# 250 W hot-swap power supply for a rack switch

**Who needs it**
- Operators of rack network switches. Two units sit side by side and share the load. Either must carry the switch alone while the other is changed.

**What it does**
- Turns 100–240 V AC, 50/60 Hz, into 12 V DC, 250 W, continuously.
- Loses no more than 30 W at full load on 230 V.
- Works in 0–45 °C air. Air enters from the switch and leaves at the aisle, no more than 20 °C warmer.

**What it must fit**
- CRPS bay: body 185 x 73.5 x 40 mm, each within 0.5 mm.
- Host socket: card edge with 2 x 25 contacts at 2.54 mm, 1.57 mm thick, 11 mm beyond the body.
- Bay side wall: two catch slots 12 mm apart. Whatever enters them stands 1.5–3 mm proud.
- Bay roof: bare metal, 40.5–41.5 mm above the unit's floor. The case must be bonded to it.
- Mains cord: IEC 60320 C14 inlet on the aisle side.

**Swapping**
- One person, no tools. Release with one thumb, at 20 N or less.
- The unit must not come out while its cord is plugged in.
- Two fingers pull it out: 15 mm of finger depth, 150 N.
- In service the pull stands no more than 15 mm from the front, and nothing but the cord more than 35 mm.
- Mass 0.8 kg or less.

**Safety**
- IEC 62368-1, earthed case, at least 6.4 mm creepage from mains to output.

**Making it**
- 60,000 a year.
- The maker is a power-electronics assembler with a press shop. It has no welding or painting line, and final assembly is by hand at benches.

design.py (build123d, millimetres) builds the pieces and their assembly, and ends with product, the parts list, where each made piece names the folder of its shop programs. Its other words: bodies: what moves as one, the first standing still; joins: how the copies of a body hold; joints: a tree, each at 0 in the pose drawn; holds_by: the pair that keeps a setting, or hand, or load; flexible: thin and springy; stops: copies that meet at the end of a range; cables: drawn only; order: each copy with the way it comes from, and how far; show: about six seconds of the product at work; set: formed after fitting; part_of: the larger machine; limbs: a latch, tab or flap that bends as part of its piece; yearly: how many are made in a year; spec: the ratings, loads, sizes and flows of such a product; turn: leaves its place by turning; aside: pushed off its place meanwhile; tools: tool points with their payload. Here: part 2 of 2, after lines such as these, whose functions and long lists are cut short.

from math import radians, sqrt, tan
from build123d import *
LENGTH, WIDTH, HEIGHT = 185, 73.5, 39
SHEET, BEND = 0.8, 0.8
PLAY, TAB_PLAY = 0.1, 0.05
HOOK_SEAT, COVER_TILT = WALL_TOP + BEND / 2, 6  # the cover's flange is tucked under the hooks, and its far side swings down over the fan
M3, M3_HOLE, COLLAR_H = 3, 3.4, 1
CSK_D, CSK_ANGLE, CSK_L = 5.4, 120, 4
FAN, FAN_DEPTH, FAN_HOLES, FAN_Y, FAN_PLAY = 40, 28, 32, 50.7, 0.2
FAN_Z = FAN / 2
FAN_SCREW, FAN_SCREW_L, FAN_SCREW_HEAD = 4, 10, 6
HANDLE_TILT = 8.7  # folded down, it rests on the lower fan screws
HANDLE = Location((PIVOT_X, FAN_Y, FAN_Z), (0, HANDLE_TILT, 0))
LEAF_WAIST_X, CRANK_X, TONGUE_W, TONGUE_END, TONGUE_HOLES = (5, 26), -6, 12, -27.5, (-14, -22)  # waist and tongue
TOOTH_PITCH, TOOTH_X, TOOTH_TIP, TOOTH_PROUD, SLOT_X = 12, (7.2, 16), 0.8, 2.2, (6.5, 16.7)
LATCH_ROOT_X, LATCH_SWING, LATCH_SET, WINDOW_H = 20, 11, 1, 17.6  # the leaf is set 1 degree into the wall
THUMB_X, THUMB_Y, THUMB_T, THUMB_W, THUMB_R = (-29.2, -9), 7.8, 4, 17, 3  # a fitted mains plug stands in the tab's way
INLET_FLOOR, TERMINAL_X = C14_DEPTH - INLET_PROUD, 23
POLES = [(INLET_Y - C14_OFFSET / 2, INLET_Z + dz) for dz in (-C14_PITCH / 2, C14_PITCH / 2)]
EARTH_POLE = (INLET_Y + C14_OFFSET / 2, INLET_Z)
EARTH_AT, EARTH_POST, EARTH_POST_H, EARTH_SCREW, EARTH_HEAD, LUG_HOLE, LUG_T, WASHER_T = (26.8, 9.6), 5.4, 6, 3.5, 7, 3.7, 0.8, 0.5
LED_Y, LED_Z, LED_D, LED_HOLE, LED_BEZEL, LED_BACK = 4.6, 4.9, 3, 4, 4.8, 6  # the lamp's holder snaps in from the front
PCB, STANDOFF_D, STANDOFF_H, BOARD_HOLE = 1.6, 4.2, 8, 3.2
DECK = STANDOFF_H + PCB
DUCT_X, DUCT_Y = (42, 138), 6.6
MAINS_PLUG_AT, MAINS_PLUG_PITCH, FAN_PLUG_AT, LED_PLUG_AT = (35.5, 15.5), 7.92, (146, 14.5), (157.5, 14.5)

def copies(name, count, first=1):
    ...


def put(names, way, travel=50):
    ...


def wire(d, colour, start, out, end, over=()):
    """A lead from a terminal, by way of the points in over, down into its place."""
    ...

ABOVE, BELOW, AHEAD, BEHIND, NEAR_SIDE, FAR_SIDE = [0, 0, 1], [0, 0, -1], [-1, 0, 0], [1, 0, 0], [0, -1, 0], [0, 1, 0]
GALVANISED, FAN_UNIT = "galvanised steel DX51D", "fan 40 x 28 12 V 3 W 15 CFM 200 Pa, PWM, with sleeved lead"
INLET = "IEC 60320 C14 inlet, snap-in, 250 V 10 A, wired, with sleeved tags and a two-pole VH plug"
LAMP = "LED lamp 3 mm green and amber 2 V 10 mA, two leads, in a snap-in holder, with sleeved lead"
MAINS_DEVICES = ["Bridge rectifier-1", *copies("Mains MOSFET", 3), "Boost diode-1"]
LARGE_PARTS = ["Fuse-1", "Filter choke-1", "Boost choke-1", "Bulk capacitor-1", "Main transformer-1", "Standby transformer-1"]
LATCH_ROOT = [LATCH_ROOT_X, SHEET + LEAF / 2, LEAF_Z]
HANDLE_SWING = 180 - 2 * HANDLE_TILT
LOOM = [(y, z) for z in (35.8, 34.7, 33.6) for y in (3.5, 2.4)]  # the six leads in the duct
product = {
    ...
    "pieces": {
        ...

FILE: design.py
        "Latch leaf": {"folder": "latch_leaf", "material": "stainless steel 420", "finish": "stainless steel"},
        "Thumb tab": {"folder": "thumb_tab", "material": "PC-ABS V0", "finish": "#232850 plastic"},
        "Handle": {"folder": "handle", "material": "stainless steel 420", "finish": "stainless steel"},
        "Handle grip": {"folder": "handle_grip", "material": "PA6-GF30", "finish": "black plastic"},
        "Liner": {"folder": "liner", "material": "PC V0", "finish": "black plastic", "flexible": True},

        "Top liner": {"folder": "top_liner", "material": "PC V0", "finish": "black plastic", "flexible": True},
        "Side liner": {"folder": "side_liner", "material": "PC V0", "finish": "black plastic", "flexible": True},
        "Rating label": {"folder": "rating_label", "material": "PET", "finish": "white plastic"},
        "Air label": {"folder": "air_label", "material": "PET", "finish": "#1c86b8 plastic"},
        "Main board": {"folder": "main_board", "material": "FR4", "finish": "green"},
        "Control board": {"folder": "control_board", "material": "FR4", "finish": "green"},
        "Driver board": {"folder": "driver_board", "material": "FR4", "finish": "green"},
        "Mains heat sink": {"folder": "mains_sink", "material": "aluminium 6063-T6", "finish": "aluminium"},
        "Output heat sink": {"folder": "output_sink", "material": "aluminium 6063-T6", "finish": "aluminium"},
        "Sink pin": {"bought": "knurled solder pin 1.5 x 7, tinned", "material": "brass C260", "finish": "tin"},
        "Bridge rectifier": {"bought": "bridge rectifier GBU8J 600 V 8 A, 4 W", "finish": "black plastic", "grams": 4},
        "Mains MOSFET": {"bought": "MOSFET 600 V 190 mOhm, insulated TO-220F, 2 W", "finish": "black plastic", "grams": 2},
        "Boost diode": {"bought": "SiC diode 600 V 4 A, insulated TO-220F, 1 W", "finish": "black plastic", "grams": 2},
        "Rectifier MOSFET": {"bought": "MOSFET 60 V 3 mOhm, insulated TO-220F, 1.2 W", "finish": "black plastic", "grams": 2},
        "Device screw": {"bought": "ISO7045 M3x8, thread lock"},
        "Fuse": {"bought": "ceramic fuse 5 x 20 T6.3AH 250 V, breaks 1500 A, leaded and sleeved", "finish": "black plastic", "grams": 1.5},
        "Filter choke": {"bought": "common-mode choke 2 x 6 mH 4 A, 0.7 W", "finish": "copper", "grams": 15},
        "Boost choke": {"bought": "toroidal choke 600 uH 4 A, 2 W", "finish": "copper", "grams": 45},
        "Bulk capacitor": {"bought": "electrolytic capacitor 220 uF 450 V 105 C, 18 x 50", "finish": "#3a2420 plastic", "grams": 22},
        "Main transformer": {"bought": "resonant transformer PQ32/20 32:2:2, 75 uH leakage, reinforced insulation, 3 W loss", "finish": "#d8c840 plastic", "grams": 70},
        "Standby transformer": {"bought": "flyback transformer EE22 12 V 2.4 A with 16 V auxiliary, reinforced insulation, 0.8 W loss", "finish": "#d8c840 plastic", "grams": 16},
        "Control header": {"bought": "right-angle pin header 2 x 10, 2 mm", "finish": "black plastic", "grams": 1},
        "Driver header": {"bought": "right-angle pin header 2 x 9, 2 mm, 14 pins loaded", "finish": "black plastic", "grams": 1},

        **{name: {"bought": f"self-clinching standoff M{d} x {length}, for sheet from 0.63", "material": "free-cutting steel 11SMnPb30", "finish": "zinc steel",
                  "threads": [{"male": False, "d": d, "pitch": pitch, "from": [0, 0, length], "to": [0, 0, 0]}]}
           for name, d, pitch, length in (("Standoff", M3, 0.5, STANDOFF_H), ("Earth post", EARTH_SCREW, 0.6, EARTH_POST_H))},
        "Board screw": {"bought": "ISO7045 M3x8, thread lock"},
        "Fan": {"bought": FAN_UNIT, "material": "PBT-GF30 V0", "finish": "black plastic", "grams": 30},
        "Fan rotor": {"bought": FAN_UNIT, "material": "PBT-GF30 V0", "finish": "black plastic", "grams": 15},
        "Fan screw": {"bought": "thread-forming fan screw 4 x 10, small pan head", "material": "cold-heading steel C10C", "finish": "nickel",
                      "threads": [{"male": True, "d": FAN_SCREW, "pitch": -1.5, "from": [0, 0, 0], "to": [0, 0, -FAN_SCREW_L]}]},
        "Inlet": {"bought": INLET, "material": "PA6 V0", "finish": "black plastic", "grams": 6},
        "Inlet pin": {"bought": INLET, "material": "brass C260", "finish": "nickel"},
        "Earth pin": {"bought": INLET, "material": "brass C260", "finish": "nickel"},
        "Earth lug": {"bought": "ring terminal M3.5 for 1 mm2", "material": "copper", "finish": "tin"},
        "Toothed washer": {"bought": "toothed lock washer DIN 6797 M3.5", "material": "spring steel", "finish": "zinc steel"},
        "Earth screw": {"bought": "pan head screw M3.5 x 6", "material": "cold-heading steel C10C", "finish": "zinc steel",
                        "threads": [{"male": True, "d": EARTH_SCREW, "pitch": 0.6, "from": [0, 0, 0], "to": [0, 0, -6]}]},
        "Lamp holder": {"bought": LAMP, "material": "PA6 V0", "finish": "black plastic", "grams": 0.2},
        "Status LED": {"bought": LAMP, "finish": "#24502c plastic", "grams": 0.03},
        "Cover screw": {"bought": "countersunk screw M3 x 4, 120 degree head for thin sheet, thread lock", "material": "cold-heading steel C10C", "finish": "zinc steel",
                        "threads": [{"male": True, "d": M3, "pitch": 0.5, "from": [0, 0, -0.7], "to": [0, 0, -CSK_L]}]},
        **{name: {"bought": f"countersunk tubular rivet 3 x {length}", "material": "cold-heading steel C10C", "finish": "zinc steel", "set": True}
           for name, length in (("Corner rivet", 3), ("Latch rivet", 3), ("Spring rivet", 2.5))},
        "Wave washer": {"bought": "wave washer 3.3 x 5 x 0.1, 0.5 high", "material": "stainless spring steel 301", "finish": "stainless steel", "flexible": True},
        "Handle rivet": {"bought": "semi-tubular shoulder rivet 2.5 x 4, shoulder 3.2 x 1.35", "material": "cold-heading steel C10C", "finish": "nickel", "set": True},
    },
    "bodies": {"case": ["Base-1", "Cover-1"], "handle": ["Handle-1", "Handle grip-1"], "rotor": ["Fan rotor-1"]},
    "joins": [
        ["Thumb tab-1", "Latch leaf-1", "overmould"], ["Handle grip-1", "Handle-1", "overmould"],
        *[[name, "Base-1", "press"] for name in copies("Standoff", 5) + ["Earth post-1"]],  # clinched
        *[[name, "Base-1", "stake"] for name in copies("Corner rivet", 3) + copies("Handle rivet", 2)],
        *[[name, "Latch leaf-1", "stake"] for name in copies("Latch rivet", 2)],
        *[[name, "Grounding spring-1", "stake"] for name in copies("Spring rivet", 2)],
        *[[name, "Mains heat sink-1", "press"] for name in copies("Sink pin", 2)],
        *[[name, "Output heat sink-1", "press"] for name in copies("Sink pin", 2, 3)],
        *[[name, "Main board-1", "solder"] for name in MAINS_DEVICES + LARGE_PARTS + copies("Rectifier MOSFET", 2) + copies("Sink pin", 4) + ["Control header-1", "Driver header-1"]],
        *[[name, "Main board-1", "glue"] for name in ("Fuse-1", "Boost choke-1", "Bulk capacitor-1", "Main transformer-1", "Control board-1", "Driver board-1")],  # silicone takes the weight off their leads
        ["Control header-1", "Control board-1", "solder"], ["Driver header-1", "Driver board-1", "solder"], ["Inlet-1", "Base-1", "snap"], ["Lamp holder-1", "Base-1", "snap"],
        *[[name, "Base-1", "glue"] for name in ("Air label-1", "Liner-1", "Side liner-1")],
        ["Rating label-1", "Cover-1", "glue"], ["Top liner-1", "Cover-1", "glue"]],
    "joints": [
        {"name": "handle", "type": "hinge", "on": "case", "moves": "handle", "at": HANDLE.position, "axis": [0, 1, 0], "range": [0, HANDLE_SWING], "holds_by": ["Handle-1", "Base-1"]},  # pressed together by the wave washers
        {"name": "fan", "type": "hinge", "on": "case", "moves": "rotor", "at": [FAN_DEPTH / 2, FAN_Y, FAN_Z], "axis": [1, 0, 0]}],
    "limbs": [{"name": "latch", "of": "Latch leaf-1", "box": [[TONGUE_END - 1, -TOOTH_PROUD - 1, 0], [LATCH_ROOT_X, 2 * THUMB_Y, HEIGHT]],
               "at": LATCH_ROOT, "axis": [0, 0, -1], "range": [0, LATCH_SWING], "with": ["Thumb tab-1"]}],
    "stops": [{"joint": "latch", "at": LATCH_SWING, "between": ["latch", "Base-1"]},
              {"joint": "handle", "at": 0, "between": ["Handle grip-1", "Fan screw-1"]},
              {"joint": "handle", "at": HANDLE_SWING, "between": ["Handle grip-1", "Fan screw-2"]}],
    "cables": [
        wire(2, "brown", [TERMINAL_X, *POLES[0]], BEHIND, [*MAINS_PLUG_AT, DECK], [([31, MAINS_PLUG_AT[1], 28], BEHIND)]),
        wire(2, "blue", [TERMINAL_X, *POLES[1]], BEHIND, [MAINS_PLUG_AT[0], MAINS_PLUG_AT[1] + MAINS_PLUG_PITCH, DECK], [([31, 22, 29], BEHIND)]),
        wire(2, "#8cb41e", [TERMINAL_X, *EARTH_POLE], BEHIND, [EARTH_AT[0], EARTH_AT[1] + 10, EARTH_POST_H + 3.4]),
        *[wire(1, colour, [SHEET + FAN_DEPTH, FAN_Y - FAN / 2 + 2 + i // 2, 34 + i % 2], BEHIND, [FAN_PLUG_AT[0] + 2 * i, FAN_PLUG_AT[1], DECK],
               [([34 + i // 2, 20, 34 + i % 2], NEAR_SIDE), *[([x, *LOOM[i]], BEHIND) for x in DUCT_X], ([DUCT_X[1] + 2.5, 11, 35.5 - i], FAR_SIDE)])
          for i, colour in enumerate(("black", "red", "yellow", "blue"))],
        *[wire(1, colour, [LED_BACK, LED_Y, LED_Z + 1.5 * (i - 0.5)], BEHIND, [LED_PLUG_AT[0] + 2 * i, LED_PLUG_AT[1], DECK],
               [([19 - 1.2 * i, 6, 17], ABOVE), *[([x, *LOOM[4 + i]], BEHIND) for x in (30, *DUCT_X)], ([DUCT_X[1] + 6, 9, 31.5 - i], FAR_SIDE)])
          for i, colour in enumerate(("black", "green"))]],
    "order": [
        {"group": "latch", "steps": [{"put": ["Latch leaf-1"]}, put("Thumb tab-1", AHEAD)]},
        {"group": "handle", "steps": [{"put": ["Handle-1"]}, put("Handle grip-1", BELOW)]},
        {"group": "mains sink", "steps": [{"put": ["Mains heat sink-1"]}, put(copies("Sink pin", 2), BELOW), put(MAINS_DEVICES, NEAR_SIDE), put(copies("Device screw", 5), NEAR_SIDE)]},  # on thermal grease
        {"group": "output sink", "steps": [{"put": ["Output heat sink-1"]}, put(copies("Sink pin", 2, 3), BELOW), put(copies("Rectifier MOSFET", 2), NEAR_SIDE), put(copies("Device screw", 2, 6), NEAR_SIDE)]},
        {"group": "control", "steps": [{"put": ["Control board-1"]}, put("Control header-1", NEAR_SIDE)]},
        {"group": "driver", "steps": [{"put": ["Driver board-1"]}, put("Driver header-1", FAR_SIDE)]},
        {"group": "board", "steps": [{"put": ["Main board-1"]}, put("@mains sink", ABOVE), put("@output sink", ABOVE), put(LARGE_PARTS, ABOVE), put("@control", ABOVE), put("@driver", ABOVE)]},
        {"group": "cover", "steps": [{"put": ["Cover-1"]}, put("Grounding spring-1", BELOW), put(copies("Spring rivet", 2), ABOVE), put("Top liner-1", BELOW)]},
        *[{"group": f"pivot {i}", "steps": [{"put": [f"Handle rivet-{i}"]}, put(f"Wave washer-{i}", way)]} for i, way in ((1, FAR_SIDE), (2, NEAR_SIDE))],
        {"put": ["Base-1"]},
        put(copies("Standoff", 5) + ["Earth post-1"], BELOW), put("Corner rivet-1", NEAR_SIDE), put(copies("Corner rivet", 2, 2), FAR_SIDE),
        put("Air label-1", AHEAD), put("@handle", AHEAD), put("@pivot 1", NEAR_SIDE), put("@pivot 2", FAR_SIDE),  # before inlet and latch stand in the riveter's way
        put(["Lamp holder-1", "Status LED-1"], AHEAD),  # its contacts are pushed into their plug afterwards
        put(["Inlet-1", "Inlet pin-1", "Inlet pin-2", "Earth pin-1"], AHEAD),
        {"put": ["@latch"], "path": [[0, TOOTH_PROUD + SHEET + 0.3, 0], [-50, 0, 0]]}, put(copies("Latch rivet", 2), NEAR_SIDE),
        put("Liner-1", ABOVE), put("Side liner-1", ABOVE), {"put": ["@board"], "path": [[0, 0, 4.5], [LENGTH, 0, 0]]}, put(copies("Board screw", 5), ABOVE),
        put("Earth lug-1", ABOVE), put("Toothed washer-1", ABOVE), put("Earth screw-1", ABOVE),
        put(["Fan-1", "Fan rotor-1"], ABOVE),
        put(["Fan screw-2", "Fan screw-4"], AHEAD),
        {**put(["Fan screw-1", "Fan screw-3"], AHEAD), "aside": {name: [-10, 0, 12] for name in ("Handle-1", "Handle grip-1")}},  # the handle is swung out for these
        # all leads are plugged in and laid in the duct before the cover goes on
        {"put": ["@cover"], "turn": {"at": [0, SHEET + PLAY, HOOK_SEAT], "axis": [1, 0, 0], "angle": COVER_TILT}, "path": [[0, 2.2, 0.2], [0, 0, 50]]},
        put("Cover screw-1", ABOVE), put("Cover screw-2", NEAR_SIDE), put(copies("Cover screw", 2, 3), FAR_SIDE),
        put("Rating label-1", ABOVE)],
    "show": [{"light": True, "seconds": 0.5}, {"move": {"fan": 1440}, "seconds": 2, "steady": True}, {"light": False, "seconds": 0.3},
             {"move": {"handle": 90 - HANDLE_TILT}, "seconds": 1}, {"move": {"latch": LATCH_SWING}, "seconds": 0.7},
             {"move": {"latch": 0}, "seconds": 0.5}, {"move": {"handle": 0}, "seconds": 1}],
    "spec": {
        "volts": 230, "watts": 250, "ambient": 45, "celsius": [0, 45],  # 100 to 240 V in, 12 V 20.8 A out
        "mates": [["Base-1", "CRPS"], ["Inlet-1", "C14"], ["Base-1", "fan 40 seat"]],
        "swap": {"pull": AHEAD, "grip": "Handle grip-1", "release": "latch", "tools": False},
        "air": {"in": BEHIND, "watts": 22, "rise": 15, "inlet": 45},
        "loads": [{"on": "Handle grip-1", "newtons": 150, "way": AHEAD}]},
}
